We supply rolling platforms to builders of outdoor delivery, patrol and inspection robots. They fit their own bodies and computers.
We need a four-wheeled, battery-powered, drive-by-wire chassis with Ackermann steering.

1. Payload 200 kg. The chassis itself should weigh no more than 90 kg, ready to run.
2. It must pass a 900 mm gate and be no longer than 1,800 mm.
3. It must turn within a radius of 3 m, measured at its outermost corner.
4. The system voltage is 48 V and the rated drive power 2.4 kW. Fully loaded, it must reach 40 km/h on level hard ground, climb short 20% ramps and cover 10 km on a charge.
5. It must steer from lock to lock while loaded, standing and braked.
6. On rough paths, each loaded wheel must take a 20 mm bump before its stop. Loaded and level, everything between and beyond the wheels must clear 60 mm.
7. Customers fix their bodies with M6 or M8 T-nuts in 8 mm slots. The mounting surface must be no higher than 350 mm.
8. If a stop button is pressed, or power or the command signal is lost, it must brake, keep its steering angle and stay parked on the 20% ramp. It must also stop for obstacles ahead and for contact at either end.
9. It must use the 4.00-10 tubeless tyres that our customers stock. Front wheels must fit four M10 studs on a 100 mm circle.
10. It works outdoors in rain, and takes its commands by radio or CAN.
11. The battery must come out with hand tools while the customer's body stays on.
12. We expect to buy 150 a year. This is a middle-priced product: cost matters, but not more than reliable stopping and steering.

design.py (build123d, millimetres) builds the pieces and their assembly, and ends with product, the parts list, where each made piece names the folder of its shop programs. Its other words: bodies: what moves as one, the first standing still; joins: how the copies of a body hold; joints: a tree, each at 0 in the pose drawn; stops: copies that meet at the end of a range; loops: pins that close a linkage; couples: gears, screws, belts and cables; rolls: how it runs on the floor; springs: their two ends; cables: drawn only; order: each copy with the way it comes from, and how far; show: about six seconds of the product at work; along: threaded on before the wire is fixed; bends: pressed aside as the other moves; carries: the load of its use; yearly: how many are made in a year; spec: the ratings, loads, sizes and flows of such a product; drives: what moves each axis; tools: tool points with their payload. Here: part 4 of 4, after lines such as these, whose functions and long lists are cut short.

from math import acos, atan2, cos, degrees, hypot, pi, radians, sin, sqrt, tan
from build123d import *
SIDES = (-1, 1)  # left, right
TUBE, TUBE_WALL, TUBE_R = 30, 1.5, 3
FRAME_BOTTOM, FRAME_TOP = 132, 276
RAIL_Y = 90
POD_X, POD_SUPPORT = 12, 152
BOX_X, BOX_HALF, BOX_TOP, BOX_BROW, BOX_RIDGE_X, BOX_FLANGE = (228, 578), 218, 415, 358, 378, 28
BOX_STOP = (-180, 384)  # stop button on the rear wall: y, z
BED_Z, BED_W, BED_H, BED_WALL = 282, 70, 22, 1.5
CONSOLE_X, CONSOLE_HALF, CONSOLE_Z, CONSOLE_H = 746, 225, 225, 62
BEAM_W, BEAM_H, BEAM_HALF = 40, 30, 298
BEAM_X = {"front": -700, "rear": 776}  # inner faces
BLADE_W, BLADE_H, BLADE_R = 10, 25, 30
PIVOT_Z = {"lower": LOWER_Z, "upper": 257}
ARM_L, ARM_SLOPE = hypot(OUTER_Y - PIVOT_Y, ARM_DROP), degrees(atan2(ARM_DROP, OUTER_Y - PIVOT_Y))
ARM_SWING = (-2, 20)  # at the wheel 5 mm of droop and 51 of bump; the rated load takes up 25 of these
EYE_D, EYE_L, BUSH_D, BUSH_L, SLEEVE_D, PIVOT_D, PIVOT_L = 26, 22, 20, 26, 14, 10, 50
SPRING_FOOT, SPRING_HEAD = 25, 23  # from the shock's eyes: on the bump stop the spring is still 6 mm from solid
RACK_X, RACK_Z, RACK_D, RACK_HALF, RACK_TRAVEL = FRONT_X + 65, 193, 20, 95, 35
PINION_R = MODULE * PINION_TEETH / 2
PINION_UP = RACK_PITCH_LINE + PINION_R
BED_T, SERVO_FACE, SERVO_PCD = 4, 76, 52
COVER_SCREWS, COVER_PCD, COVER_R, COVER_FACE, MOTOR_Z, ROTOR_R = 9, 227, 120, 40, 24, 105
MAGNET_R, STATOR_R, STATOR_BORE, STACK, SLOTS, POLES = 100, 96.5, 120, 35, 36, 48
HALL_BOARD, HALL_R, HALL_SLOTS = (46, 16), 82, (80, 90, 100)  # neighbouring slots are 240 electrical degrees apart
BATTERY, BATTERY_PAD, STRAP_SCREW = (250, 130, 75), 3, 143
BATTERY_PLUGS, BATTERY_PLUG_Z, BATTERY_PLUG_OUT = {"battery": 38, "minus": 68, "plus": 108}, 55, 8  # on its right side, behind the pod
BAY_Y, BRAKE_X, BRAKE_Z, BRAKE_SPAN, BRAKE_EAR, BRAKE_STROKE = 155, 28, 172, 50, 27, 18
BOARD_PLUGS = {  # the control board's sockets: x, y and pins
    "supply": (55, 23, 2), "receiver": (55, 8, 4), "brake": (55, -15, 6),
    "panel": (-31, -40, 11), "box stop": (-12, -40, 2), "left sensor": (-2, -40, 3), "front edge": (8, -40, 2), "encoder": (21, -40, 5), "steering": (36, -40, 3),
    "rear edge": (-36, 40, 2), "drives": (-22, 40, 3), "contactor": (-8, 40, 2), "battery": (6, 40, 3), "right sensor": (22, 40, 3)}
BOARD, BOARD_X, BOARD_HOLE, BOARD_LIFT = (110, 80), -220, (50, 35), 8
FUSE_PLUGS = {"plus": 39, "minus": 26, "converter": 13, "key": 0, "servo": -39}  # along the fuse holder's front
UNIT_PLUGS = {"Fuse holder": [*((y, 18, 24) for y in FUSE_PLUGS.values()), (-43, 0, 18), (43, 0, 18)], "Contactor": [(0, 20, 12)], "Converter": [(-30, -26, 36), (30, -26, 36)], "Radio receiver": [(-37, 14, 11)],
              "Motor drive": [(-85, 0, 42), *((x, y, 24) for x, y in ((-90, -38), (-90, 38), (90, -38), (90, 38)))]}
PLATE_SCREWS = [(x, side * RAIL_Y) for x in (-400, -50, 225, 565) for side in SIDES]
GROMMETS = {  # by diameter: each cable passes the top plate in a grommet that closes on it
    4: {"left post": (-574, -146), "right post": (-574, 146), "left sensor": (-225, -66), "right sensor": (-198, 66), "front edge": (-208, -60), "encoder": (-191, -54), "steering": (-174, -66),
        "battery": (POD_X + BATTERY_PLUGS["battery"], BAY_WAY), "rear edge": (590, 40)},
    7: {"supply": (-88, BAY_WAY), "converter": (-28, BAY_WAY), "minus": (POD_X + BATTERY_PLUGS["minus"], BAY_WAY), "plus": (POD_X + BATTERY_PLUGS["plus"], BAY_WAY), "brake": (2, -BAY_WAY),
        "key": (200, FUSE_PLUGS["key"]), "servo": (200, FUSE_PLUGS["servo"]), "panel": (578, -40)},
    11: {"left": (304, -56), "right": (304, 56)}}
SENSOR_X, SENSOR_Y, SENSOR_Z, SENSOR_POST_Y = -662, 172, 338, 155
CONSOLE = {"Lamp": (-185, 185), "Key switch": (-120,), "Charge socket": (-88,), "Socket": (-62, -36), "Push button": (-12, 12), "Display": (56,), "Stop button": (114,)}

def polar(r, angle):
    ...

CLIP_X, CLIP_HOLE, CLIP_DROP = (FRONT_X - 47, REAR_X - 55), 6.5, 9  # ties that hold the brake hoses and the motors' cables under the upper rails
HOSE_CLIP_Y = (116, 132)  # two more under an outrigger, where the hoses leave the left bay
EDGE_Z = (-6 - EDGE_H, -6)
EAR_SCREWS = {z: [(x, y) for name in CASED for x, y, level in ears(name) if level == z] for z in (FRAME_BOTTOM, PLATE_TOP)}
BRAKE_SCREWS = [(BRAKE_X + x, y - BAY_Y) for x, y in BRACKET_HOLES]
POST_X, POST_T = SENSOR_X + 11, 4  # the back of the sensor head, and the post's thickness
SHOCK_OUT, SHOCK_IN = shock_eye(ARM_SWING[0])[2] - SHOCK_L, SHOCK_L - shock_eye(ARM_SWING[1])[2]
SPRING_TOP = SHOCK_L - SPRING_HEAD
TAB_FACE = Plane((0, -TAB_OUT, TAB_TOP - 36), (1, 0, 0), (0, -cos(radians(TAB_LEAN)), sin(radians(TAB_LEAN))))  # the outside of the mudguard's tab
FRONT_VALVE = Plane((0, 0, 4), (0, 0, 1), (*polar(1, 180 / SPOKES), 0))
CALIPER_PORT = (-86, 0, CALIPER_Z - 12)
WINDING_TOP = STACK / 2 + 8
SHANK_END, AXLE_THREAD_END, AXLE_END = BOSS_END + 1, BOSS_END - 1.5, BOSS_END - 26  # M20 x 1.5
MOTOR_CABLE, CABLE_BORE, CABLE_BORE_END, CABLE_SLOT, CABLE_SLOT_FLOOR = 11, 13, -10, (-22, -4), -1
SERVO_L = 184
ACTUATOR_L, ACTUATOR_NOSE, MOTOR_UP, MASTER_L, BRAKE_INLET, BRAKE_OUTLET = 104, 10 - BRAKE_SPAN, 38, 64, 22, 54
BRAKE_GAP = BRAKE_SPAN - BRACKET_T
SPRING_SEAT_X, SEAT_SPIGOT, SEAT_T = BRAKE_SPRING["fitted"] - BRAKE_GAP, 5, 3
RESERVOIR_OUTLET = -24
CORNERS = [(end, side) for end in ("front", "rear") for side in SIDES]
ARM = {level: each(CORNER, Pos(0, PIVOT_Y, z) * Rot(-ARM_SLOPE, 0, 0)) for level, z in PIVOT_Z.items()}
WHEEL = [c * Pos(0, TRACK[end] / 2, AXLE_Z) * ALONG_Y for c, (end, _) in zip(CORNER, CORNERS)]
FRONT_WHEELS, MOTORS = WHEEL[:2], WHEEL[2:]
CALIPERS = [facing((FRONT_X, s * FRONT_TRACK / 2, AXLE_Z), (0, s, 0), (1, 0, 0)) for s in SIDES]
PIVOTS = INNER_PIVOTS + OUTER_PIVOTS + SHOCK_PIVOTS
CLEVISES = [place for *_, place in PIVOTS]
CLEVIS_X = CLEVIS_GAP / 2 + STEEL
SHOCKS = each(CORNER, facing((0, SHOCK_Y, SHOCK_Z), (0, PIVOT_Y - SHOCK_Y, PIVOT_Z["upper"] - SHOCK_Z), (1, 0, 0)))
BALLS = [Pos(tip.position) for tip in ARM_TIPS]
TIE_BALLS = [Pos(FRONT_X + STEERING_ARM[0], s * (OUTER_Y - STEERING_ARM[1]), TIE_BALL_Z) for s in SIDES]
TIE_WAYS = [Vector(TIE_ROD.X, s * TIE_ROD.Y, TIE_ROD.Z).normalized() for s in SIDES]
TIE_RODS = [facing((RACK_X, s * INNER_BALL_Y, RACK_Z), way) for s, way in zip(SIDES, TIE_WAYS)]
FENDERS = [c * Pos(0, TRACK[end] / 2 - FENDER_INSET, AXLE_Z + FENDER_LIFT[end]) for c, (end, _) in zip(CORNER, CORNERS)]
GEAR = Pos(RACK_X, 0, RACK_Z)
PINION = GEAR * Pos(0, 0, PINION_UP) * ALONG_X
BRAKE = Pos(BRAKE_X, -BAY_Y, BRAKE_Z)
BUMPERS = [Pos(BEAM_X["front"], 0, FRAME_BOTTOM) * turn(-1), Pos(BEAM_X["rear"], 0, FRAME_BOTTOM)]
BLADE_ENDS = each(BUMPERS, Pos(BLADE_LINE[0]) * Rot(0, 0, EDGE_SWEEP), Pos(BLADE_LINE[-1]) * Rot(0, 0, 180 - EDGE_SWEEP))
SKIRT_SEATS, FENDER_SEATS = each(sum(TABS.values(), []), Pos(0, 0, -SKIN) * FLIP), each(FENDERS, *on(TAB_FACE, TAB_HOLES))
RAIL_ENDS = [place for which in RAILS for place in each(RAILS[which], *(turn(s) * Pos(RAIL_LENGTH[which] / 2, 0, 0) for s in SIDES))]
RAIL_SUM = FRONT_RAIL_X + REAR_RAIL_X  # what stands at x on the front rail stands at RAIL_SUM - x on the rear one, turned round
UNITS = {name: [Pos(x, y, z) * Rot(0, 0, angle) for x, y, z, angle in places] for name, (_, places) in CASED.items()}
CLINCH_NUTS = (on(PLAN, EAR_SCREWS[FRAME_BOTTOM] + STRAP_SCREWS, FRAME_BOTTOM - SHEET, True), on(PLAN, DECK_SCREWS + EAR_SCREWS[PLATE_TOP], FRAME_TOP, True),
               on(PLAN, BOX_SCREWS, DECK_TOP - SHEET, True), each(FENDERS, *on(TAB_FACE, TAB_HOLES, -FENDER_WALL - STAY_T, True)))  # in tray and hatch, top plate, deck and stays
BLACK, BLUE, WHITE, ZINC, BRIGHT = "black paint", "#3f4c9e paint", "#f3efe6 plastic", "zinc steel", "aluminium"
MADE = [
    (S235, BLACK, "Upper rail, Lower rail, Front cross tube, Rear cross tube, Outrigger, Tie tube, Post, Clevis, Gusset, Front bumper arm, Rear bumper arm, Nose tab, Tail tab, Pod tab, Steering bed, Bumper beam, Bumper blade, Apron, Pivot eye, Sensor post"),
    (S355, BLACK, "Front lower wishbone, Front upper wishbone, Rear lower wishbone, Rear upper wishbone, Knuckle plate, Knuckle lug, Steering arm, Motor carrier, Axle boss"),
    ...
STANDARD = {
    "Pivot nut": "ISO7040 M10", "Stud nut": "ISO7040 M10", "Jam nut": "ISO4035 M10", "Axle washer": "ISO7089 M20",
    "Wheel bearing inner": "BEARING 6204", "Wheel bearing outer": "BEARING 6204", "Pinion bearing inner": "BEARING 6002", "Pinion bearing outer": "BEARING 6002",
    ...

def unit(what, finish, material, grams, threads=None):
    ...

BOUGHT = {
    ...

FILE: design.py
    "Contact edge": unit("safety contact edge 26 x 16, 800 long, with 8k2 end resistor", "#2b2b2d rubber", "rubber EPDM", 240)}
PIECES = {name: {"folder": name.lower().replace(" ", "_"), "material": material, "finish": finish} for material, finish, names in MADE for name in names.split(", ")}
PIECES |= {name: {"bought": what} for name, what in STANDARD.items()} | BOUGHT
PIECES["Front wheel"]["inside"] = BLACK
for name in ("Cover screw", "Stay screw", "Plate screw", "Deck screw"):
    PIECES[name]["finish"] = "blackened steel"
PIECES["Fender screw"]["finish"] = "white paint"


def of(names, *numbers):
    """Copies by name and number."""
    return [f"{name}-{n}" for name in names.split(", ") for n in numbers or (1,)]


def run(names, count, block=0):
    """So many copies in a row; block counts such rows from 0."""
    return of(names, *range(block * count + 1, (block + 1) * count + 1))


def joined(how, these, those):
    """Pairs them off; a single copy on one side joins each of the other."""
    these, those = (v if isinstance(v, list) else [v] for v in (these, those))
    count = max(len(these), len(those))
    return [[these[k * len(these) // count], those[k * len(those) // count], how] for k in range(count)]


def pivots(k, part=None, level=None):
    return [n for n, (corner, owner, height, _) in enumerate(PIVOTS, 1) if corner == k and part in (None, owner) and level in (None, height)]


def put(these, *moves):
    """An assembly step. One move: the way it comes from. Several: its path, from its place outward."""
    these = these if isinstance(these, list) else [these]
    if len(moves) > 1:
        return {"put": these, "path": [list(m) for m in moves]}
    return {"put": these, "from": list(Vector(moves[0]).normalized()), "travel": Vector(moves[0]).length} if moves else {"put": these}


def group(name, *steps):
    return {"group": name, "steps": list(steps)}


def way(place, x=0, y=0, z=0):
    """A move along a place's own axes."""
    return (place * Pos(x, y, z)).position - place.position


UP, DOWN, AFT, AHEAD = Vector(0, 0, 450), Vector(0, 0, -450), Vector(450, 0, 0), Vector(-450, 0, 0)
OUT = [Vector(0, 450 * s, 0) for s in SIDES]
NAMES = [f"{end} {'left' if side < 0 else 'right'}" for end, side in CORNERS]
CLINCH_FIRST = [sum(map(len, CLINCH_NUTS[:k])) + 1 for k in range(5)]
TRAY_NUTS, PLATE_NUTS, DECK_NUTS, STAY_NUTS = (of("Clinch nut", *range(a, b)) for a, b in zip(CLINCH_FIRST, CLINCH_FIRST[1:]))
bodies, joins, joints, loops, stops, springs, order = {"frame": of("Upper rail")}, [], [], [], [], [], []

# ---------------------------------------------------------------- the frame, MIG-welded in a jig
for n in (1, 2):
    joins += joined("weld", f"Lower rail-{n}", of("Tie tube", 1, 2, 3) + run("Post", 4, n - 1) + of("Steering bed") + of("Gusset", 3 - n, 2 + n) + run("Pod tab", 2, n - 1))
    joins += joined("weld", f"Upper rail-{n}", of("Tie tube", 4, 5, 6, 7) + run("Post", 4, n - 1) + of("Front cross tube, Rear cross tube") + run("Outrigger", 2, n - 1))
    joins += joined("weld", of("Nose tab, Tail tab", n), of("Tie tube", 1, 2))
    joins += joined("crimp", f"Upper rail-{n}", of("Rivet nut M5", *range(n, 9, 2))) + joined("crimp", f"Lower rail-{n}", of("Rivet nut M6", *range(8 + n, 17, 2)))
joins += joined("crimp", run("Rivet nut M6", 8), of("Front cross tube", 1, 1) + run("Outrigger", 4) + of("Rear cross tube", 1, 1))
ARMS = run("Front bumper arm", 2) + run("Rear bumper arm", 2)
joins += joined("weld", run("Gusset", 4), ARMS) + joined("crimp", run("Rivet nut M8", 4), ARMS) + joined("snap", run("Cable clip", 6), of("Upper rail", 1, 2, 1, 2) + of("Outrigger", 1, 1))
FRAME_CLEVISES = [[n for k in (side, side + 2) for n in pivots(k, "frame")] for side in (0, 1)]
joins += [[f"Clevis-{n}", f"{'Lower' if PIVOTS[n - 1][2] == 'lower' else 'Upper'} rail-{side + 1}", "weld"] for side in (0, 1) for n in FRAME_CLEVISES[side]]
order += [put("Lower rail-1"), put(of("Tie tube", 1, 2, 3) + of("Steering bed"), OUT[1]), put("Lower rail-2", OUT[1]), put(run("Gusset", 4), DOWN), put(ARMS, DOWN), put(run("Nose tab, Tail tab", 2) + run("Pod tab", 4), UP),
          put(run("Post", 8), UP), put(run("Upper rail", 2), UP), put(of("Tie tube", 4, 5, 6, 7) + of("Front cross tube, Rear cross tube") + run("Outrigger", 4), UP),
          *(put(of("Clevis", *FRAME_CLEVISES[side]), OUT[side]) for side in (0, 1)), put(run("Rivet nut M5, Rivet nut M6", 8), UP), put(run("Rivet nut M6", 8, 1), DOWN),
          put(run("Rivet nut M8", 4), Vector(0, 0, 80)), *(put(of("Cable clip", k + 1, k + 3), (0, 0, -12), OUT[k]) for k in (0, 1)), *(put(clip, (0, 0, -12), OUT[0]) for clip in of("Cable clip", 5, 6))]

# ---------------------------------------------------------------- steering
bodies["rack"] = of("Rack") + run("Ball socket", 2)
bodies["pinion"] = of("Pinion, Pinion key, Coupling, Encoder rotor, Servo shaft") + run("Pinion bearing inner", 2)
joints += [{"name": "steering", "type": "slide", "on": "frame", "moves": "rack", "at": GEAR.position, "axis": [0, 1, 0], "range": [-RACK_TRAVEL, RACK_TRAVEL]},
           {"name": "pinion", "type": "hinge", "on": "frame", "moves": "pinion", "at": PINION.position, "axis": [1, 0, 0], "range": [s * RACK_TRAVEL / radians(PINION_R) for s in SIDES]}]
stops += [{"joint": "steering", "at": -s * RACK_TRAVEL, "between": of("Ball socket, Rack guide", n)} for n, s in enumerate(SIDES, 1)]
joins += joined("press", "Rack housing-1", run("Rack guide, Pinion bearing outer", 2)) + joined("press", "Pinion-1", run("Pinion bearing inner", 2) + of("Pinion key"))
joins += joined("clamp", "Coupling-1", of("Pinion, Servo shaft"))  # its two hubs, their screws and the sliding disc are drawn as one
joins += joined("press", run("Bellows", 2), run("Rack guide", 2)) + joined("clamp", run("Bellows clip", 4), run("Bellows", 2))  # the bellows is stretched on, and drawn at the guide's size
order += [put(of("Steering servo, Servo shaft"), (28, 0, 0), DOWN), put(run("Servo screw", 4), (-60, 0, 0), UP),
          group("steering gear", put("Rack housing-1"), put("Rack guide-1", OUT[0]), put("Rack guide-2", OUT[1]), put("Rack-1", OUT[1]), put("Pinion-1", AFT),
                put(of("Pinion bearing inner, Pinion bearing outer", 1), AHEAD), put(of("Pinion bearing inner, Pinion bearing outer", 2), AFT), put(of("Steering encoder, Encoder rotor"), AHEAD), put("Bearing cap-1", AFT),
                put(run("Cap screw", 2), AHEAD), put(run("Cap screw", 2, 1), AFT), put("Pinion key-1", DOWN), put("Coupling-1", AFT), put("Yoke-1", DOWN), put("Yoke spring-1", DOWN)),
          put("@steering gear", (-22, 0, 0), (0, 0, 8), OUT[1]), put(run("Housing screw", 4), DOWN)]
for k, side in enumerate(("left", "right")):
    bodies[f"{side} tie rod"] = of("Tie rod, Joint boot, Jam nut, Tie rod end", k + 1)
    joints += [{"name": f"{side} tie rod", "type": "ball", "on": "rack", "moves": f"{side} tie rod", "at": TIE_RODS[k].position, "axis": TIE_WAYS[k], "range": {"tilt": [-25, 25], "lean": [-25, 25], "turn": [-3, 3]}}]
    loops += [{"between": [f"{side} tie rod", f"front {side} upright"], "type": "ball", "at": TIE_BALLS[k].position, "axis": [0, 0, 1]}]
    order += [group(f"{side} bellows", put(f"Bellows-{k + 1}"), put(f"Bellows clip-{2 * k + 1}", -OUT[k]), put(f"Bellows clip-{2 * k + 2}", OUT[k])), put(f"@{side} bellows", OUT[k]),
              put(of("Ball socket, Tie rod, Joint boot", k + 1), OUT[k]), put(f"Jam nut-{k + 1}", TIE_WAYS[k] * 300), put(of("Tie rod end, Tie rod stud", k + 1), TIE_WAYS[k] * 300)]


def bolted(n, then, nut_from=None):
    """The steps that put the bolt and nut of a pivot in."""
    return [put(f"Pivot bolt-{n}", way(CLEVISES[n - 1], x=-PIVOT_L - 0.4), then), put(f"Pivot nut-{n}", way(CLEVISES[n - 1], x=PIVOT_L - 2 * CLEVIS_X + 0.6), nut_from or then)]


def bushed(n, then):
    """The steps that put the two bushes and the sleeve of a pivot in."""
    return [put(part, way(CLEVISES[n - 1], x=x), then) for part, x in ((f"Pivot bush-{2 * n - 1}", EYE_L / 2), (f"Pivot bush-{2 * n}", -EYE_L / 2), (f"Bush sleeve-{n}", -BUSH_L - 1))]


# ---------------------------------------------------------------- the four corners
for k, (name, (end, side)) in enumerate(zip(NAMES, CORNERS)):
    n, m, out, x_axis = k + 1, k % 2 + 1, OUT[k % 2], [side, 0, 0]
    (top,), (foot,) = pivots(k, "frame", "shock"), pivots(k, "arm")
    upright, wheel = f"{name} upright", f"{name} wheel"
    bodies[f"{name} damper"], bodies[f"{name} damper rod"] = of("Damper, Preload collar, Road spring", n), of("Damper rod", n)
    for level in ("upper", "lower"):
        arm, eyes = f"{end.title()} {level} wishbone-{m}", pivots(k, level=level)
        bushes = [bush for e in eyes for bush in run("Pivot bush", 2, e - 1)]
        ball = of("Ball joint, Circlip, Ball stud", 2 * k + 1 + (level == "upper")) if end == "front" else []
        seat = of("Clevis", foot) if level == "lower" else []
        bodies[f"{name} {level} arm"] = [arm, *of("Pivot eye", *eyes), *bushes, *ball[:2], *(of("Clevis, Pivot bolt, Pivot nut", foot) if seat else [])]
        joins += joined("weld", arm, of("Pivot eye", *eyes) + seat) + joined("press", bushes, of("Pivot eye", *eyes)) + (joined("press", arm, ball[0]) if ball else [])
        # The road spring carries the arm and the load moves it; its bushes turn on sleeves that the bolts clamp
        joints += [{"name": f"{name} {'suspension' if seat else 'upper arm'}", "type": "hinge", "on": "frame", "moves": f"{name} {level} arm", "at": ARM[level][k].position, "axis": x_axis, "range": ARM_SWING, "holds_by": "load"}]
        if seat:
            order += [group(f"{name} shock", put(of("Damper, Damper rod", n)), put(f"Road spring-{n}", way(SHOCKS[k], z=200)), put(f"Preload collar-{n}", way(SHOCKS[k], z=80))),
                      put(f"@{name} shock", way(SHOCKS[k], z=-300)), *bolted(top, UP)]
        order += [group(f"{name} {level} arm", put(arm), put(of("Pivot eye", *eyes) + seat, way(ARM[level][k], z=100)), *(step for e in eyes for step in bushed(e, way(ARM[level][k], z=100))),
                        *([put(ball[::2], way(ARM[level][k], z=-100)), put(ball[1], way(ARM[level][k], z=100))] if ball else [])),
                  put(f"@{name} {level} arm", out), *(step for e in pivots(k, "frame", level) for step in (bolted(e, DOWN, out) if seat else bolted(e, UP))), *(bolted(foot, out) if seat else [])]
    guard = [f"{end.title()} fender stay-{m}", f"Fender-{n}", *run("Stay screw, Fender screw, Soft washer", 2, k), *STAY_NUTS[2 * k:2 * k + 2]]
    if end == "front":
        low, high = (ball.position for ball in BALLS[2 * k:2 * k + 2])
        lugs, bearings = run("Knuckle lug", 2, k), (2 * k + 1, 2 * k + 2)
        bodies[upright] = [*of("Knuckle plate, Steering arm, Spindle, Spindle collar, Bearing spacer, Hub washer, Hub nut, Caliper, Tie rod stud", m), *lugs, *run("Ball stud, Stud nut, Caliper screw, Wheel bearing inner", 2, k), f"Stud nut-{4 + m}", *guard]
        bodies[wheel] = [*of("Front hub, Brake disc, Front wheel, Hub cap, Tyre, Angled valve", m), *run("Disc screw, Wheel stud, Wheel nut", 4, k), *run("Wheel bearing outer", 2, k)]
        joints += [{"name": f"{name} knuckle", "type": "ball", "on": f"{name} lower arm", "moves": upright, "at": low, "axis": (high - low).normalized(), "range": {"tilt": [-20, 20], "lean": [-20, 20], "turn": [-22, 28] if side < 0 else [-28, 22]}}]
        loops += [{"between": [f"{name} upper arm", upright], "type": "ball", "at": high, "axis": [0, 0, 1]}]
        joins += joined("weld", f"Knuckle plate-{m}", [*lugs, f"Steering arm-{m}"]) + joined("press", f"Knuckle plate-{m}", f"Spindle-{m}")
        joins += joined("press", f"Front hub-{m}", of("Wheel bearing outer", *bearings) + run("Wheel stud", 4, k)) + joined("press", f"Front wheel-{m}", of("Hub cap, Tyre", m))
        order += [group(f"{name} knuckle", put(f"Knuckle plate-{m}"), put([*lugs, f"Steering arm-{m}"], -out), put(f"Spindle-{m}", -out)), put(f"@{name} knuckle", (0, 0, 23), out),
                  put(f"Stud nut-{2 * k + 1}", (0, 0, 15), AHEAD), put(of("Stud nut", 2 * k + 2, 4 + m), UP),
                  group(f"{name} hub", put(f"Front hub-{m}"), put(of("Wheel bearing inner, Wheel bearing outer", bearings[0]), -out), put(f"Bearing spacer-{m}", out), put(of("Wheel bearing inner, Wheel bearing outer", bearings[1]), out),
                        put(run("Wheel stud", 4, k), -out), put(f"Brake disc-{m}", -out), put(run("Disc screw", 4, k), -out)),
                  put(f"Spindle collar-{m}", out), put(f"@{name} hub", out), put(f"Hub washer-{m}", out), put(f"Hub nut-{m}", out), put(f"Caliper-{m}", AHEAD), *(put(screw, -out / 18, AHEAD) for screw in run("Caliper screw", 2, k)),
                  group(wheel, put(f"Front wheel-{m}"), put(f"Angled valve-{m}", way(FRONT_WHEELS[k] * FRONT_VALVE.location, z=-7), -out), put(f"Tyre-{n}", out)),
                  put(f"@{wheel}", out), put(run("Wheel nut", 4, k), out), put(f"Hub cap-{m}", out)]
    else:
        low, high = ((ARM[level][k] * Pos(0, ARM_L, 0)).position for level in PIVOT_Z)
        forks, rings, windings, halls = pivots(k, "carrier"), of("Cover O-ring, Inner O-ring", m), run("End winding", 2, m - 1), run("Hall sensor", 3, m - 1)
        bodies[upright] = [*of("Motor carrier, Axle boss, Motor axle, Torque key, Axle washer, Axle nut, Cable seal, Axle key, Stator carrier, Stator, Hall board, Motor bearing inner", m), *windings, *halls,
                           f"Wheel bearing inner-{4 + m}", *of("Clevis, Pivot bolt, Pivot nut, Bush sleeve", *forks), *guard]
        bodies[wheel] = [*of("Motor rim, Rotor ring, Rotor magnets, Outer cover, Inner cover, Motor bearing outer, Shaft seal, Motor cap, Tyre valve", m), *rings, *run("Cover screw", 2 * COVER_SCREWS, m - 1), f"Wheel bearing outer-{4 + m}", f"Tyre-{n}"]
        joints += [{"name": f"{name} carrier", "type": "hinge", "on": f"{name} lower arm", "moves": upright, "at": low, "axis": x_axis, "range": [-ARM_SWING[1], -ARM_SWING[0]]}]
        loops += [{"between": [f"{name} upper arm", upright], "at": high, "axis": x_axis}]
        joins += joined("weld", f"Motor carrier-{m}", of("Clevis", *forks) + of("Axle boss", m)) + joined("press", f"Stator carrier-{m}", of("Stator, Motor axle", m)) + joined("press", f"Motor axle-{m}", of("Axle key, Torque key, Cable seal", m))
        joins += joined("press", f"Motor rim-{m}", [f"Rotor ring-{m}", f"Tyre-{n}"])
        joins += joined("glue", of("Rotor magnets, Hall board", m), [f"Rotor ring-{m}", windings[1]])  # the board is bonded on the winding's insulation, which is not drawn
        joins += joined("press", f"Inner cover-{m}", of("Motor bearing outer, Shaft seal", m)) + joined("press", f"Outer cover-{m}", [f"Wheel bearing outer-{4 + m}", f"Motor cap-{m}"])
        joins += joined("press", f"Motor axle-{m}", [f"Motor bearing inner-{m}", f"Wheel bearing inner-{4 + m}"]) + joined("glue", f"Stator-{m}", halls)
        order += [group(f"{name} carrier", put(f"Motor carrier-{m}"), put(of("Clevis", *forks) + of("Axle boss", m), -out)),
                  group(f"{name} stator", put(f"Motor axle-{m}"), put(f"Axle key-{m}", way(WHEEL[k], x=80)), put(f"Stator carrier-{m}", out), put([f"Stator-{m}", *windings], out), put([*halls, f"Hall board-{m}"], -out)),
                  group(f"{name} inner cover", put(f"Inner cover-{m}"), put(of("Motor bearing inner, Motor bearing outer", m), out), put(rings[1], out)),
                  group(f"{name} outer cover", put(f"Outer cover-{m}"), put(of("Wheel bearing inner, Wheel bearing outer", 4 + m), -out), put(f"Motor cap-{m}", out), put(rings[0], -out)),
                  group(wheel, put(f"Motor rim-{m}"), put(f"Rotor ring-{m}", out), put(f"Rotor magnets-{m}", out), put(f"@{name} inner cover", -out), put(run("Cover screw", COVER_SCREWS, 2 * m - 1), -out), put(f"@{name} stator", out),
                        put(f"@{name} outer cover", out), put(run("Cover screw", COVER_SCREWS, 2 * m - 2), out), put(f"Tyre valve-{m}", out), put(f"Tyre-{n}", out)),
                  # The seal's bore stays open for a tube that backs the bearing's inner ring as the axle is pressed in; the seal follows, greased, over a fitting sleeve
                  group(f"{name} drive", put(f"@{wheel}"), put(f"Shaft seal-{m}", -out), put(f"Torque key-{m}", way(WHEEL[k], x=20), -out), put(f"@{name} carrier", -out), *(put(part, -out) for part in of("Axle washer, Axle nut, Cable seal", m))),
                  put(f"@{name} drive", out), *(step for e in forks for step in bolted(e, DOWN if PIVOTS[e - 1][2] == "lower" else UP))]
    joints += [{"name": wheel, "type": "hinge", "on": upright, "moves": wheel, "at": WHEEL[k].position, "axis": [0, -1, 0]},
               {"name": f"{name} damper", "type": "hinge", "on": "frame", "moves": f"{name} damper", "at": CLEVISES[top - 1].position, "axis": x_axis},
               {"name": f"{name} damper stroke", "type": "slide", "on": f"{name} damper", "moves": f"{name} damper rod", "at": SHOCKS[k].position, "axis": way(SHOCKS[k], z=1), "range": [-SHOCK_OUT, SHOCK_IN]}]
    loops += [{"between": [f"{name} damper rod", f"{name} lower arm"], "at": SHOCKS[k].position, "axis": x_axis}]
    stops += [{"joint": f"{name} suspension", "at": angle, "between": of("Damper rod, Damper", n)} for angle in ARM_SWING]
    springs += [{"copy": f"Road spring-{n}", "from": [f"{name} damper rod", (SHOCKS[k] * Pos(0, 0, SPRING_FOOT)).position], "to": [f"{name} damper", (SHOCKS[k] * Pos(0, 0, SPRING_TOP)).position]}]
    joins += joined("press", guard[0], guard[-2:])
    tab = FENDERS[k] * TAB_FACE.location
    order += [group(f"{name} mudguard", put(guard[0]), put(guard[-2:], way(tab, z=-100)), put(f"Fender-{n}", way(tab, z=2), UP), *(put(run(part, 2, k), way(tab, z=100)) for part in ("Soft washer", "Fender screw"))),
              put(f"@{name} mudguard", -out / 15, UP), put(run("Stay screw", 2, k), -out / 9, UP)]

# ---------------------------------------------------------------- tray, brake unit, electrics
bodies["brake piston"] = of("Actuator rod, Spring seat, Push rod, Brake piston")
joints += [{"name": "brake", "type": "slide", "on": "frame", "moves": "brake piston", "at": BRAKE.position, "axis": [1, 0, 0], "range": [0, BRAKE_STROKE]}]
stops += [{"joint": "brake", "at": 0, "between": of("Actuator rod, Brake actuator")}, {"joint": "brake", "at": BRAKE_STROKE, "between": of("Brake piston, Master cylinder")}]
springs += [{"copy": "Brake spring-1", "from": ["frame", (BRAKE * Pos(-BRAKE_GAP, 0, 0)).position], "to": ["brake piston", (BRAKE * Pos(SPRING_SEAT_X, 0, 0)).position]}]
# The fluid takes up the pads' play in the first third of this stroke and then stops the piston; the rest lets the spring follow a parked brake up. The calipers' pistons and pads are drawn at rest
TRAY_EARS, PLATE_EARS = (len(points) for points in EAR_SCREWS.values())
ALL_GROMMETS = [grommet for name, ways in zip(("Sensor grommet", "Grommet", "Motor grommet"), GROMMETS.values()) for grommet in run(name, len(ways))]
# Clinch nuts and standoffs are pressed until the sheet flows into their undercut, which is not drawn
joins += joined("press", "Tray-1", TRAY_NUTS[:TRAY_EARS]) + joined("press", "Battery hatch-1", TRAY_NUTS[TRAY_EARS:]) + joined("glue", of("Battery pad, Strap pad"), of("Battery hatch, Battery"))
joins += joined("press", "Top plate-1", PLATE_NUTS + run("Board standoff", 4) + run("Deck standoff", 2)) + joined("snap", "Top plate-1", ALL_GROMMETS)
# The brake's spring goes in squeezed by a clamp, which comes off when the ties' screws are tight
order += [group("brake unit", put("Brake bracket-1"), put("Brake spring-1", UP), put("Spring seat-1", (SEAT_SPIGOT + 1, 0, 0), UP), put(of("Brake actuator, Actuator rod"), AHEAD), put(of("Master cylinder, Brake piston, Push rod"), AFT),
                put(run("Brake tie", 2), UP), put(run("Brake screw", 2), AHEAD), put(run("Brake screw", 2, 1), AFT)),
          group("tray", put("Tray-1"), put(TRAY_NUTS[:TRAY_EARS], DOWN), put("Converter-1", UP), put(run("Unit screw", TRAY_EARS), UP), put("@brake unit", UP), put(run("Bracket screw", len(BRAKE_SCREWS)), DOWN)),
          put("@tray", DOWN), put(run("Tray screw", 4), DOWN),
          group("top plate", put("Top plate-1"), put(PLATE_NUTS + run("Board standoff", 4) + run("Deck standoff", 2), DOWN), put(ALL_GROMMETS, UP),
                put(of("Radio receiver, Fuse holder, Contactor, Reservoir, Control board") + run("Motor drive", 2), UP), put(of("Unit screw", *range(TRAY_EARS + 1, TRAY_EARS + PLATE_EARS + 1)) + run("Board screw", 4), UP)),
          put("@top plate", UP), put(run("Plate screw", len(PLATE_SCREWS)), UP),
          group("battery", put("Battery hatch-1"), put(TRAY_NUTS[TRAY_EARS:], DOWN), *(put(part, UP) for part in of("Battery pad, Battery, Strap pad, Battery strap")),
                put(of("Unit screw", TRAY_EARS + PLATE_EARS + 1, TRAY_EARS + PLATE_EARS + 2), UP)),
          put("@battery", DOWN), put(run("Tray screw", 4, 1), DOWN)]

# ---------------------------------------------------------------- bumpers
for k, outward in enumerate((AHEAD, AFT)):
    beam, blade, plugs, tips = f"Bumper beam-{k + 1}", f"Bumper blade-{k + 1}", run("Beam plug", 2, k), run("Blade plug", 2, k)
    joins += joined("weld", beam, [blade, f"Apron-{k + 1}"]) + joined("press", beam, [*plugs, f"Lead bush-{k + 1}"]) + joined("press", blade, tips) + joined("glue", blade, f"Contact edge-{k + 1}")
    order += [group(f"bumper {k + 1}", put(beam), put(f"Apron-{k + 1}", -outward), put(blade, outward), *(put(plug, way(BUMPERS[k], y=9 * s), UP) for plug, s in zip(plugs, SIDES)),
                    *(put(tip, way(place, y=60)) for tip, place in zip(tips, BLADE_ENDS[2 * k:])), put(f"Lead bush-{k + 1}", -outward), put(f"Contact edge-{k + 1}", outward)),
              put(f"@bumper {k + 1}", outward), put(run("Bumper screw", 2, k), UP)]

# ---------------------------------------------------------------- bodywork
joins += joined("press", "Deck-1", DECK_NUTS) + joined("glue", "Deck-1", "Deck panel-1") + joined("weld", "Box shell-1", of("Left box side, Right box side")) + joined("snap", "Box shell-1", "Box vent-1")
joins += joined("snap", "Control panel-1", run("Lamp", 2) + of("Display")) + joined("glue", of("Deck gasket, Box gasket"), of("Top plate, Deck"))
RAIL_BEDS, SLOT_RAILS = (of(f"Front {part}") + run(f"Side {part}", 2) + of(f"Rear {part}") for part in ("rail bed", "rail"))
joins += joined("glue", run("Bed cap", 8), RAIL_BEDS) + joined("press", run("Rail cap", 8), SLOT_RAILS)

order += [group("deck", put("Deck-1"), put(DECK_NUTS, DOWN), put(of("Deck panel, Box gasket"), UP)), put("Deck gasket-1", UP), put("@deck", UP), put(run("Deck screw", 6), UP), put("Nose deck-1", UP), put(of("Deck screw", 7, 8), UP),
          group("box", put("Box shell-1"), put("Left box side-1", OUT[0]), put("Right box side-1", OUT[1]), put("Box vent-1", AHEAD), put(of("Stop button, Stop head", 2), AFT), put("Ring nut M22-3", (-50, 0, 0), (0, 100, 0), DOWN)),
          put("@box", UP), put(run("Deck screw", 4, 2), UP),
          group("control panel", put("Control panel-1"), put(run("Lamp, Push button, Socket", 2) + of("Display, Key switch, Charge socket"), AFT), put(of("Stop button, Stop head"), AFT), put(run("Ring nut M22", 2) + run("Ring nut M16", 5), AHEAD)),
          group("tail", put("Tail cover-1"), put("@control panel", AFT), put(run("Panel screw", 4), AFT), put(run("Panel nut", 4), AHEAD)),
          put(run("Rail spacer", 8), UP)]
for k, (bed, rail) in enumerate(zip(RAIL_BEDS, SLOT_RAILS)):
    ends = [put(of("Bed cap, Rail cap", e + 1)[part], way(RAIL_ENDS[e], x=60)) for e in (2 * k, 2 * k + 1) for part in (0, 1)]
    order += [group(f"rail {k + 1}", put(bed), put(rail, UP), *(put(nut, OUT[e]) for e, nut in enumerate(run("T-nut", 2, k // 3)) if k in (0, 3)), *ends), put(f"@rail {k + 1}", (UP, *OUT, UP)[k]), put(run("Rail screw", 2, k), UP)]
order += [put("@tail", AFT), put("Nose cover-1", AHEAD), put("Side pod-1", OUT[0]), put("Side pod-2", OUT[1]),
          *(put(part, way(seat, z=300)) for n, seat in enumerate(SKIRT_SEATS, 1) for part in (f"Soft washer-{len(FENDER_SEATS) + n}", f"Skirt screw-{n}"))]
order += [put(run("Sensor post", 4), UP), put(run("Sensor screw", 4), UP), *(put(of("Infrared sensor, Sensor window", n), AHEAD if n < 3 else AFT) for n in (1, 2, 3, 4)),
          put(of("Sensor screw", 5, 6), (20, 0, 0), UP), put(of("Sensor screw", 7, 8), (-20, 0, 0), UP)]

# 48 V, 67 A at most, of the battery's 80: battery (protection, thermistor) > 70 A fuse; 10 mm2.  All returns meet on the fuse holder's negative bus.
#   60 A: precharged contactor > a 35 A fuse for each motor drive (30 A); 6 mm2.
#   4 A:  contactor > 7.5 A fuse > steering servo, whose holding brake closes without current; 1.5 mm2.
#   3 A:  5 A fuse > key switch > converter; 1 mm2.  The charge socket joins through a 7.5 A fuse, in the same loom as the key switch.
# 12 V, 8.5 A: converter > control board > a fuse each for the brake actuator (7 A), the stop chain, the panel's lamps and gauge with the aft sensors, the receiver, and the front sensors.
# 5 V, 0.2 A: the board's regulator > controller, watchdog, CAN transceiver, contact edges, and through a fuse the steering encoder.  Each Hall board and its three sensors take 5 V from their motor drive.
# Motors: three phases of 6 mm2, five Hall wires and the thermistor's wire in one cable, from each drive through the hollow axle; the drive cuts its current back when the winding is hot.
# CAN: control board > right drive > left drive, and > steering servo, brake actuator, battery, two service sockets; it ends in 120 ohms on the board and in the left drive.
# Stop: both red buttons and a switch on the board lie in series with the contactor's coil and the brake actuator's clutch. When that chain opens, or the 12 V fail, or the key is turned off,
#       the drives are cut, the steering holds its angle and the spring applies the brake, with no program's help; so it also parks.
#       The board opens its switch for a contact edge, an infrared sensor, or silence of the radio or of a CAN unit, and its watchdog does so when the controller hangs.
# The looms are tied to the frame along their runs, and the panel's looms branch behind the gauge and the charge socket; the branches' sleeves, and all ties but six, are not drawn
RED, DARK, GREY = "red rubber", "black rubber", "dark grey rubber"


def cable(d, finish, *corners):
    """Straight runs, bent to four diameters at the corners. A corner lies on the frame, or is (body, point)."""
    owners, points = zip(*((c[0], Vector(c[1])) if isinstance(c, tuple) and isinstance(c[0], str) else ("frame", Vector(c)) for c in corners))
    runs = [b - a for a, b in zip(points, points[1:])]
    through = [[owners[0], points[0], runs[0].normalized()]]
    for k, (u, v) in enumerate(zip(runs, runs[1:]), 1):
        back = min(4 * d * tan(radians(u.get_angle(v)) / 2) + 2, u.length * (0.9 if k == 1 else 0.48), v.length * (0.9 if k == len(runs) - 1 else 0.48))
        through += [[owners[k], points[k] + leg.normalized() * way_, leg.normalized()] for leg, way_ in ((u, -back), (v, back))]
    return {"d": d, "finish": finish, "through": [*through, [owners[-1], points[-1], runs[-1].normalized()]]}


def slung(fixed, body, point, heading, moving):
    """A cable that hangs free, with slack, between a run on the frame and one on an upright; its bight rises and falls with that body."""
    return fixed | {"through": [*fixed["through"], [body, point, Vector(heading).normalized()], *moving["through"]]}


def plug(name, lane):
    """Out of one of the board's sockets, as far as that y or x."""
    x, y, _ = BOARD_PLUGS[name]
    start = (BOARD_X + x, y, LOOM_Z)
    return [start, (lane, y, LOOM_Z) if abs(x) == BOARD[0] / 2 else (BOARD_X + x, lane, LOOM_Z)]


def dive(d, name, z, rise=30):
    """Down through a grommet, from as high as the cable's bend needs."""
    return [(*GROMMETS[d][name], FRAME_TOP + max(4 * d, rise)), (*GROMMETS[d][name], z)]


def socket(name, n, out, copy=0):
    """The mouth of a cased unit's socket, and a point so far out from it."""
    mouth = (UNITS[name][copy] * Pos(*UNIT_PLUGS[name][n])).position + Vector(out).normalized() * 6
    return [mouth, mouth + Vector(out)]


def fuse(name, out):
    return socket("Fuse holder", list(FUSE_PLUGS).index(name), (-out, 0, 0))


def battery_lead(d, name):
    """From the top plate down to a socket in the battery's side."""
    z = FRAME_BOTTOM + BATTERY_PAD + BATTERY_PLUG_Z
    return [*dive(d, name, z), (GROMMETS[d][name][0], BATTERY[1] / 2 + BATTERY_PLUG_OUT, z)]


def behind(name, n, depth, up=0):
    """Into the back of a fitting on the control panel."""
    return [(CONSOLE_X - depth - 32, CONSOLE[name][n], CONSOLE_Z + up), (CONSOLE_X - depth, CONSOLE[name][n], CONSOLE_Z + up)]


LOOM_Z, CLIP_Z = FRAME_TOP + BOARD_LIFT + 5, FRAME_TOP - TUBE - CLIP_DROP
HALL_LEAD = [(STATOR_R - 1, -STACK / 2), (STATOR_R - 1, -WINDING_TOP - 6), (HALL_R + 5, -WINDING_TOP - 6), (HALL_R + 5, -WINDING_TOP - 1.6)]  # a sensor's sleeved legs: radius, z
EDGE_LEAD_Z, EDGE_LEAD_X = FRAME_BOTTOM + sum(EDGE_Z) / 2, BEAM_W + BLADE_W
SERVO_PLUG_X, SERVO_PLUG_Z = RACK_X + SERVO_FACE + SERVO_L + 8, RACK_Z + PINION_UP + 14
BRAKE_PLUG, INLET, OUTLET = ((BRAKE * Pos(x, 0, z)).position for x, z in ((-BRAKE_SPAN - 14, MOTOR_UP), (BRAKE_SPAN + BRAKE_INLET, 20), (BRAKE_SPAN + BRAKE_OUTLET, 24)))
BARB = (UNITS["Reservoir"][0] * Pos(18, 0, RESERVOIR_OUTLET)).position
cables = [
    *(cable(7, colour, *fuse(name, 32), *battery_lead(7, name)) for colour, name in ((RED, "plus"), (DARK, "minus"))),  # fuse holder to battery
    cable(7, RED, (256, -14, 316), (256, -14, 342), (299, -2, 339)),  # to the contactor, and back to the branch fuses
    cable(7, RED, (256, 14, 316), (256, 14, 345), (302, 32, 345), (328, 3, 339)),
    cable(7, DARK, fuse("servo", 1)[0], *dive(7, "servo", 232), (100, 12, SERVO_PLUG_Z), (SERVO_PLUG_X, 12, SERVO_PLUG_Z)),
    cable(7, DARK, fuse("key", 1)[0], *dive(7, "key", 222), (630, -12, 228), *behind("Charge socket", 0, 18)),  # charge socket and key switch, four cores
    *(cable(3, RED, *behind("Charge socket", 0, 18, up)[::-1], *behind("Key switch", 0, 36, up)) for up in (2, -2)),
    cable(7, DARK, *fuse("converter", 36), *dive(7, "converter", socket("Converter", 1, (0, 0, 1))[0].Z)),
    cable(7, DARK, *plug("supply", -128), *dive(7, "supply", socket("Converter", 0, (0, 0, 1))[0].Z)),
    cable(4, GREY, plug("receiver", 0)[0], socket("Radio receiver", 0, (-1, 0, 0))[0]),
    cable(7, GREY, *plug("brake", -120), *dive(7, "brake", BRAKE_PLUG.Z + 24), BRAKE_PLUG + Vector(30, 0, 0), BRAKE_PLUG),
    cable(4, GREY, plug("steering", 0)[0], *dive(4, "steering", 222), (-84, -66, 222), (-84, -12, SERVO_PLUG_Z), (SERVO_PLUG_X, -12, SERVO_PLUG_Z)),
    cable(4, GREY, plug("encoder", 0)[0], *dive(4, "encoder", 238, 0), (-396, -54, 238), (-423, -50, 212), (-423, -18.5, 212)),
    cable(4, GREY, *plug("battery", 138), (10, 138, LOOM_Z), *battery_lead(4, "battery")),
    cable(4, GREY, *plug("contactor", 144), *socket("Contactor", 0, (0, 118, 0))[::-1]),
    cable(4, GREY, *plug("drives", 150), (574, 150, LOOM_Z), *socket("Motor drive", 4, (32, 0, 0), 1)[::-1]),
    cable(4, GREY, *socket("Motor drive", 3, (22, 0, 0), 1), *socket("Motor drive", 4, (22, 0, 0))[::-1]),  # drive to drive
    cable(4, GREY, *plug("box stop", -142), (160, -142, LOOM_Z), (220, -124, LOOM_Z), (470, -124, LOOM_Z), (480, -128, 345), (500, *BOX_STOP), (BOX_X[1] - 44, *BOX_STOP)),
    cable(7, GREY, *plug("panel", -152), (578, -152, LOOM_Z + 4), *dive(7, "panel", 208), (660, CONSOLE["Display"][0], 208), *behind("Display", 0, 18)),
    *(cable(2, colour, *behind("Display", 0, 18, up)[::-1], *behind(name, n, depth, up)) for colour, up in ((RED, 2), (DARK, -2))
      for name, n, depth in (("Lamp", 0, 18), ("Lamp", 1, 18), ("Push button", 0, 28), ("Push button", 1, 28), ("Socket", 0, 18), ("Socket", 1, 18), ("Stop button", 0, 44))),
    *(cable(4, DARK, *behind("Display", 0, 18)[::-1], (611.5, s * 200, 238), (611.5, s * 200, SENSOR_Z - 6), (RAIL_SUM + 622, s * SENSOR_Y, SENSOR_Z), (RAIL_SUM - POST_X, s * SENSOR_Y, SENSOR_Z))
      for s in SIDES),  # to the aft sensors, up between the box's flange and the rear rail
    cable(4, DARK, plug("front edge", 0)[0], *dive(4, "front edge", 238, 20), (-430, -60, 238), (-480, -14, 232), (-530, 0, 170), (-530, 0, EDGE_LEAD_Z), (BEAM_X["front"] - EDGE_LEAD_X, 0, EDGE_LEAD_Z)),
    cable(4, DARK, *plug("rear edge", 156), (590, 156, LOOM_Z), *dive(4, "rear edge", 215), (560, 0, 180), (560, 0, EDGE_LEAD_Z), (BEAM_X["rear"] + EDGE_LEAD_X, 0, EDGE_LEAD_Z)),
    cable(7, DARK, BARB, (-290, BARB.Y, BARB.Z), (-160, BARB.Y, 239), (30, BARB.Y, 224), INLET + Vector(0, 0, 28), INLET)]  # the reservoir's hose falls all the way
CORES = (("yellow rubber", -1, 1, 40), ("green rubber", 1, -1, -58), ("blue rubber", -1, -1, -40))  # a motor's phases: the side of the cable that each lies on, and the angle at which it rises
for k, (s, side) in enumerate(zip(SIDES, ("left", "right"))):
    (x, y), rear, front = GROMMETS[4][f"{side} post"], f"rear {side} upright", f"front {side} upright"
    in_motor = lambda *points: [(rear, (MOTORS[k] * Pos(*p)).position) for p in points]
    core = lambda u, v, reach: [(2.3 * u, 2.3 * v, z) for z in (CABLE_SLOT[0] - 5, -9.7 - 2.2 * u)] + [(reach, 2.3 * v, -9.7 - 2.2 * u)]
    port = [(front, (CALIPERS[k] * Pos(*CALIPER_PORT) * Pos(0, 0, z)).position) for z in (-8, 0)]
    lane, level = -HOSE_CLIP_Y[s < 0], 236 + 4 * s
    crossing = [(-205, lane, CLIP_Z), (-275, -62, 228)] if s < 0 else [(-180, lane, CLIP_Z), (-215, -62, 173), (-215, 66, 173), (-290, 66, 228)]
    cables += [cable(4, DARK, plug(f"{side} sensor", 0)[0], *dive(4, f"{side} sensor", 238), (-440, s * 66, 238), (-485, s * 66, 225), (-535, s * 66, 225), (-542, y, 228), (x, y, 232),
                     (x, y, SENSOR_Z - 6), (-622, s * SENSOR_Y, SENSOR_Z), (POST_X, s * SENSOR_Y, SENSOR_Z)),
               *(cable(5.5, colour, *(p + Vector(0, 0, up) for p in (*socket("Fuse holder", 5 + k, (0, s * 45, 0)), socket("Motor drive", 1 + k, (-1, 0, 0), k)[0]))) for colour, up in ((RED, 3), (DARK, -3))),
               slung(cable(MOTOR_CABLE, DARK, socket("Motor drive", 0, (-1, 0, 0), k)[0], *dive(MOTOR_CABLE, side, CLIP_Z), (CLIP_X[1], s * 46, CLIP_Z), (CLIP_X[1], s * (RAIL_Y + 6), CLIP_Z)),
                     f"rear {side} upper arm", (421, s * 188, 232), (5, s * 2.5, 1), cable(MOTOR_CABLE, DARK, *in_motor((0, 0, AXLE_END - 4), (0, 0, CABLE_SLOT[0] - 5)))),  # drive to motor
               *(cable(4.2, colour, *in_motor(*core(u, v, 43 - 6 * u), (*polar(48, angle), -29), (*polar(71, angle + 30 * v), -WINDING_TOP - 2))) for colour, u, v, angle in CORES),  # on to the windings
               cable(3, GREY, *in_motor(*core(1, 1, 28), (*polar(42, 60), -19), (*polar(52, 90), -33), (-2, HALL_R - 10, -33), (-2, HALL_R - 5, -WINDING_TOP - 1.6))),  # and to the Hall board
               *(cable(1, "blue rubber", *in_motor(*((*polar(r, angle), z) for r, z in HALL_LEAD))) for angle in HALL_SLOTS),
               slung(cable(7, DARK, OUTLET + Vector(3.5 * s, 0, 0), (OUTLET.X + 3.5 * s, OUTLET.Y, level), (OUTLET.X - 50, -114, level), (-40, -114, level), (-100, lane, CLIP_Z), *crossing, (-425, s * 58, 228),
                           (CLIP_X[0], s * 46, CLIP_Z), (CLIP_X[0], s * (RAIL_Y + 6), CLIP_Z)), f"front {side} upper arm", (-528, s * 155, 167), (-4, s * 3, 0), cable(7, DARK, *port))]  # brake hose

ROLL, BUMP, RIDE = 1200, 12, {f"{name} suspension": 0 for name in NAMES}
product = {
    "name": "Ackermann drive-by-wire robot chassis",
    "yearly": 150,
    "pieces": PIECES, "bodies": bodies, "joins": joins, "joints": joints, "loops": loops, "stops": stops, "springs": springs,
    "couples": [{"follows": "steering", "drive": "pinion", "ratio": radians(PINION_R), "between": ["Rack-1", "Pinion-1"]}],
    "bends": [[f"Bellows-{n}", part] for n in (1, 2) for part in of("Ball socket, Joint boot", n)],
    "rolls": {"along": [-1, 0, 0], "wheels": [[f"{name} wheel", f"Tyre-{n}"] for n, name in enumerate(NAMES, 1)]},
    "drives": [*({"joint": f"{name} wheel", "by": of("Stator, Rotor magnets", m), "rated": 35, "peak": 100, "speed": 3490} for m, name in enumerate(NAMES[2:], 1)),  # the rated torque holds up to 28 km/h; above that, 1200 W
               {"joint": "pinion", "by": of("Steering servo, Servo shaft"), "rated": 14, "peak": 28, "speed": 360, "brake": True},  # 1.1 kN and 80 mm/s at the rack
               {"joint": "brake", "by": of("Brake actuator, Actuator rod"), "rated": 1000, "peak": 1250, "speed": 45}],
    "tools": [{"on": "Side rail-1", "at": [POD_X, 0, BED_Z + BED_H], "payload_kg": 200}],
    "carries": [{"on": SLOT_RAILS, "newtons": 1962}],
    "cables": cables, "order": order,
    "show": [{"move": {"roll": ROLL / 2, **RIDE}, "seconds": 1.2}, {"move": {"pinion": 150, "roll": ROLL}, "seconds": 1.2}, {"move": {"pinion": -150, "roll": 1.5 * ROLL}, "seconds": 1.4}, {"move": {"pinion": 0, "brake": BRAKE_STROKE / 2}, "seconds": 0.8},
             {"move": {f"{name} suspension": BUMP for name in NAMES}, "seconds": 0.6}, {"move": {"brake": 0, **RIDE}, "seconds": 0.6}],
    "spec": {"size": [1608, 800, None], "grams": 90000, "volts": 48, "watts": 2400, "mates": [["Front hub-1", "PCD 100"]]},
}
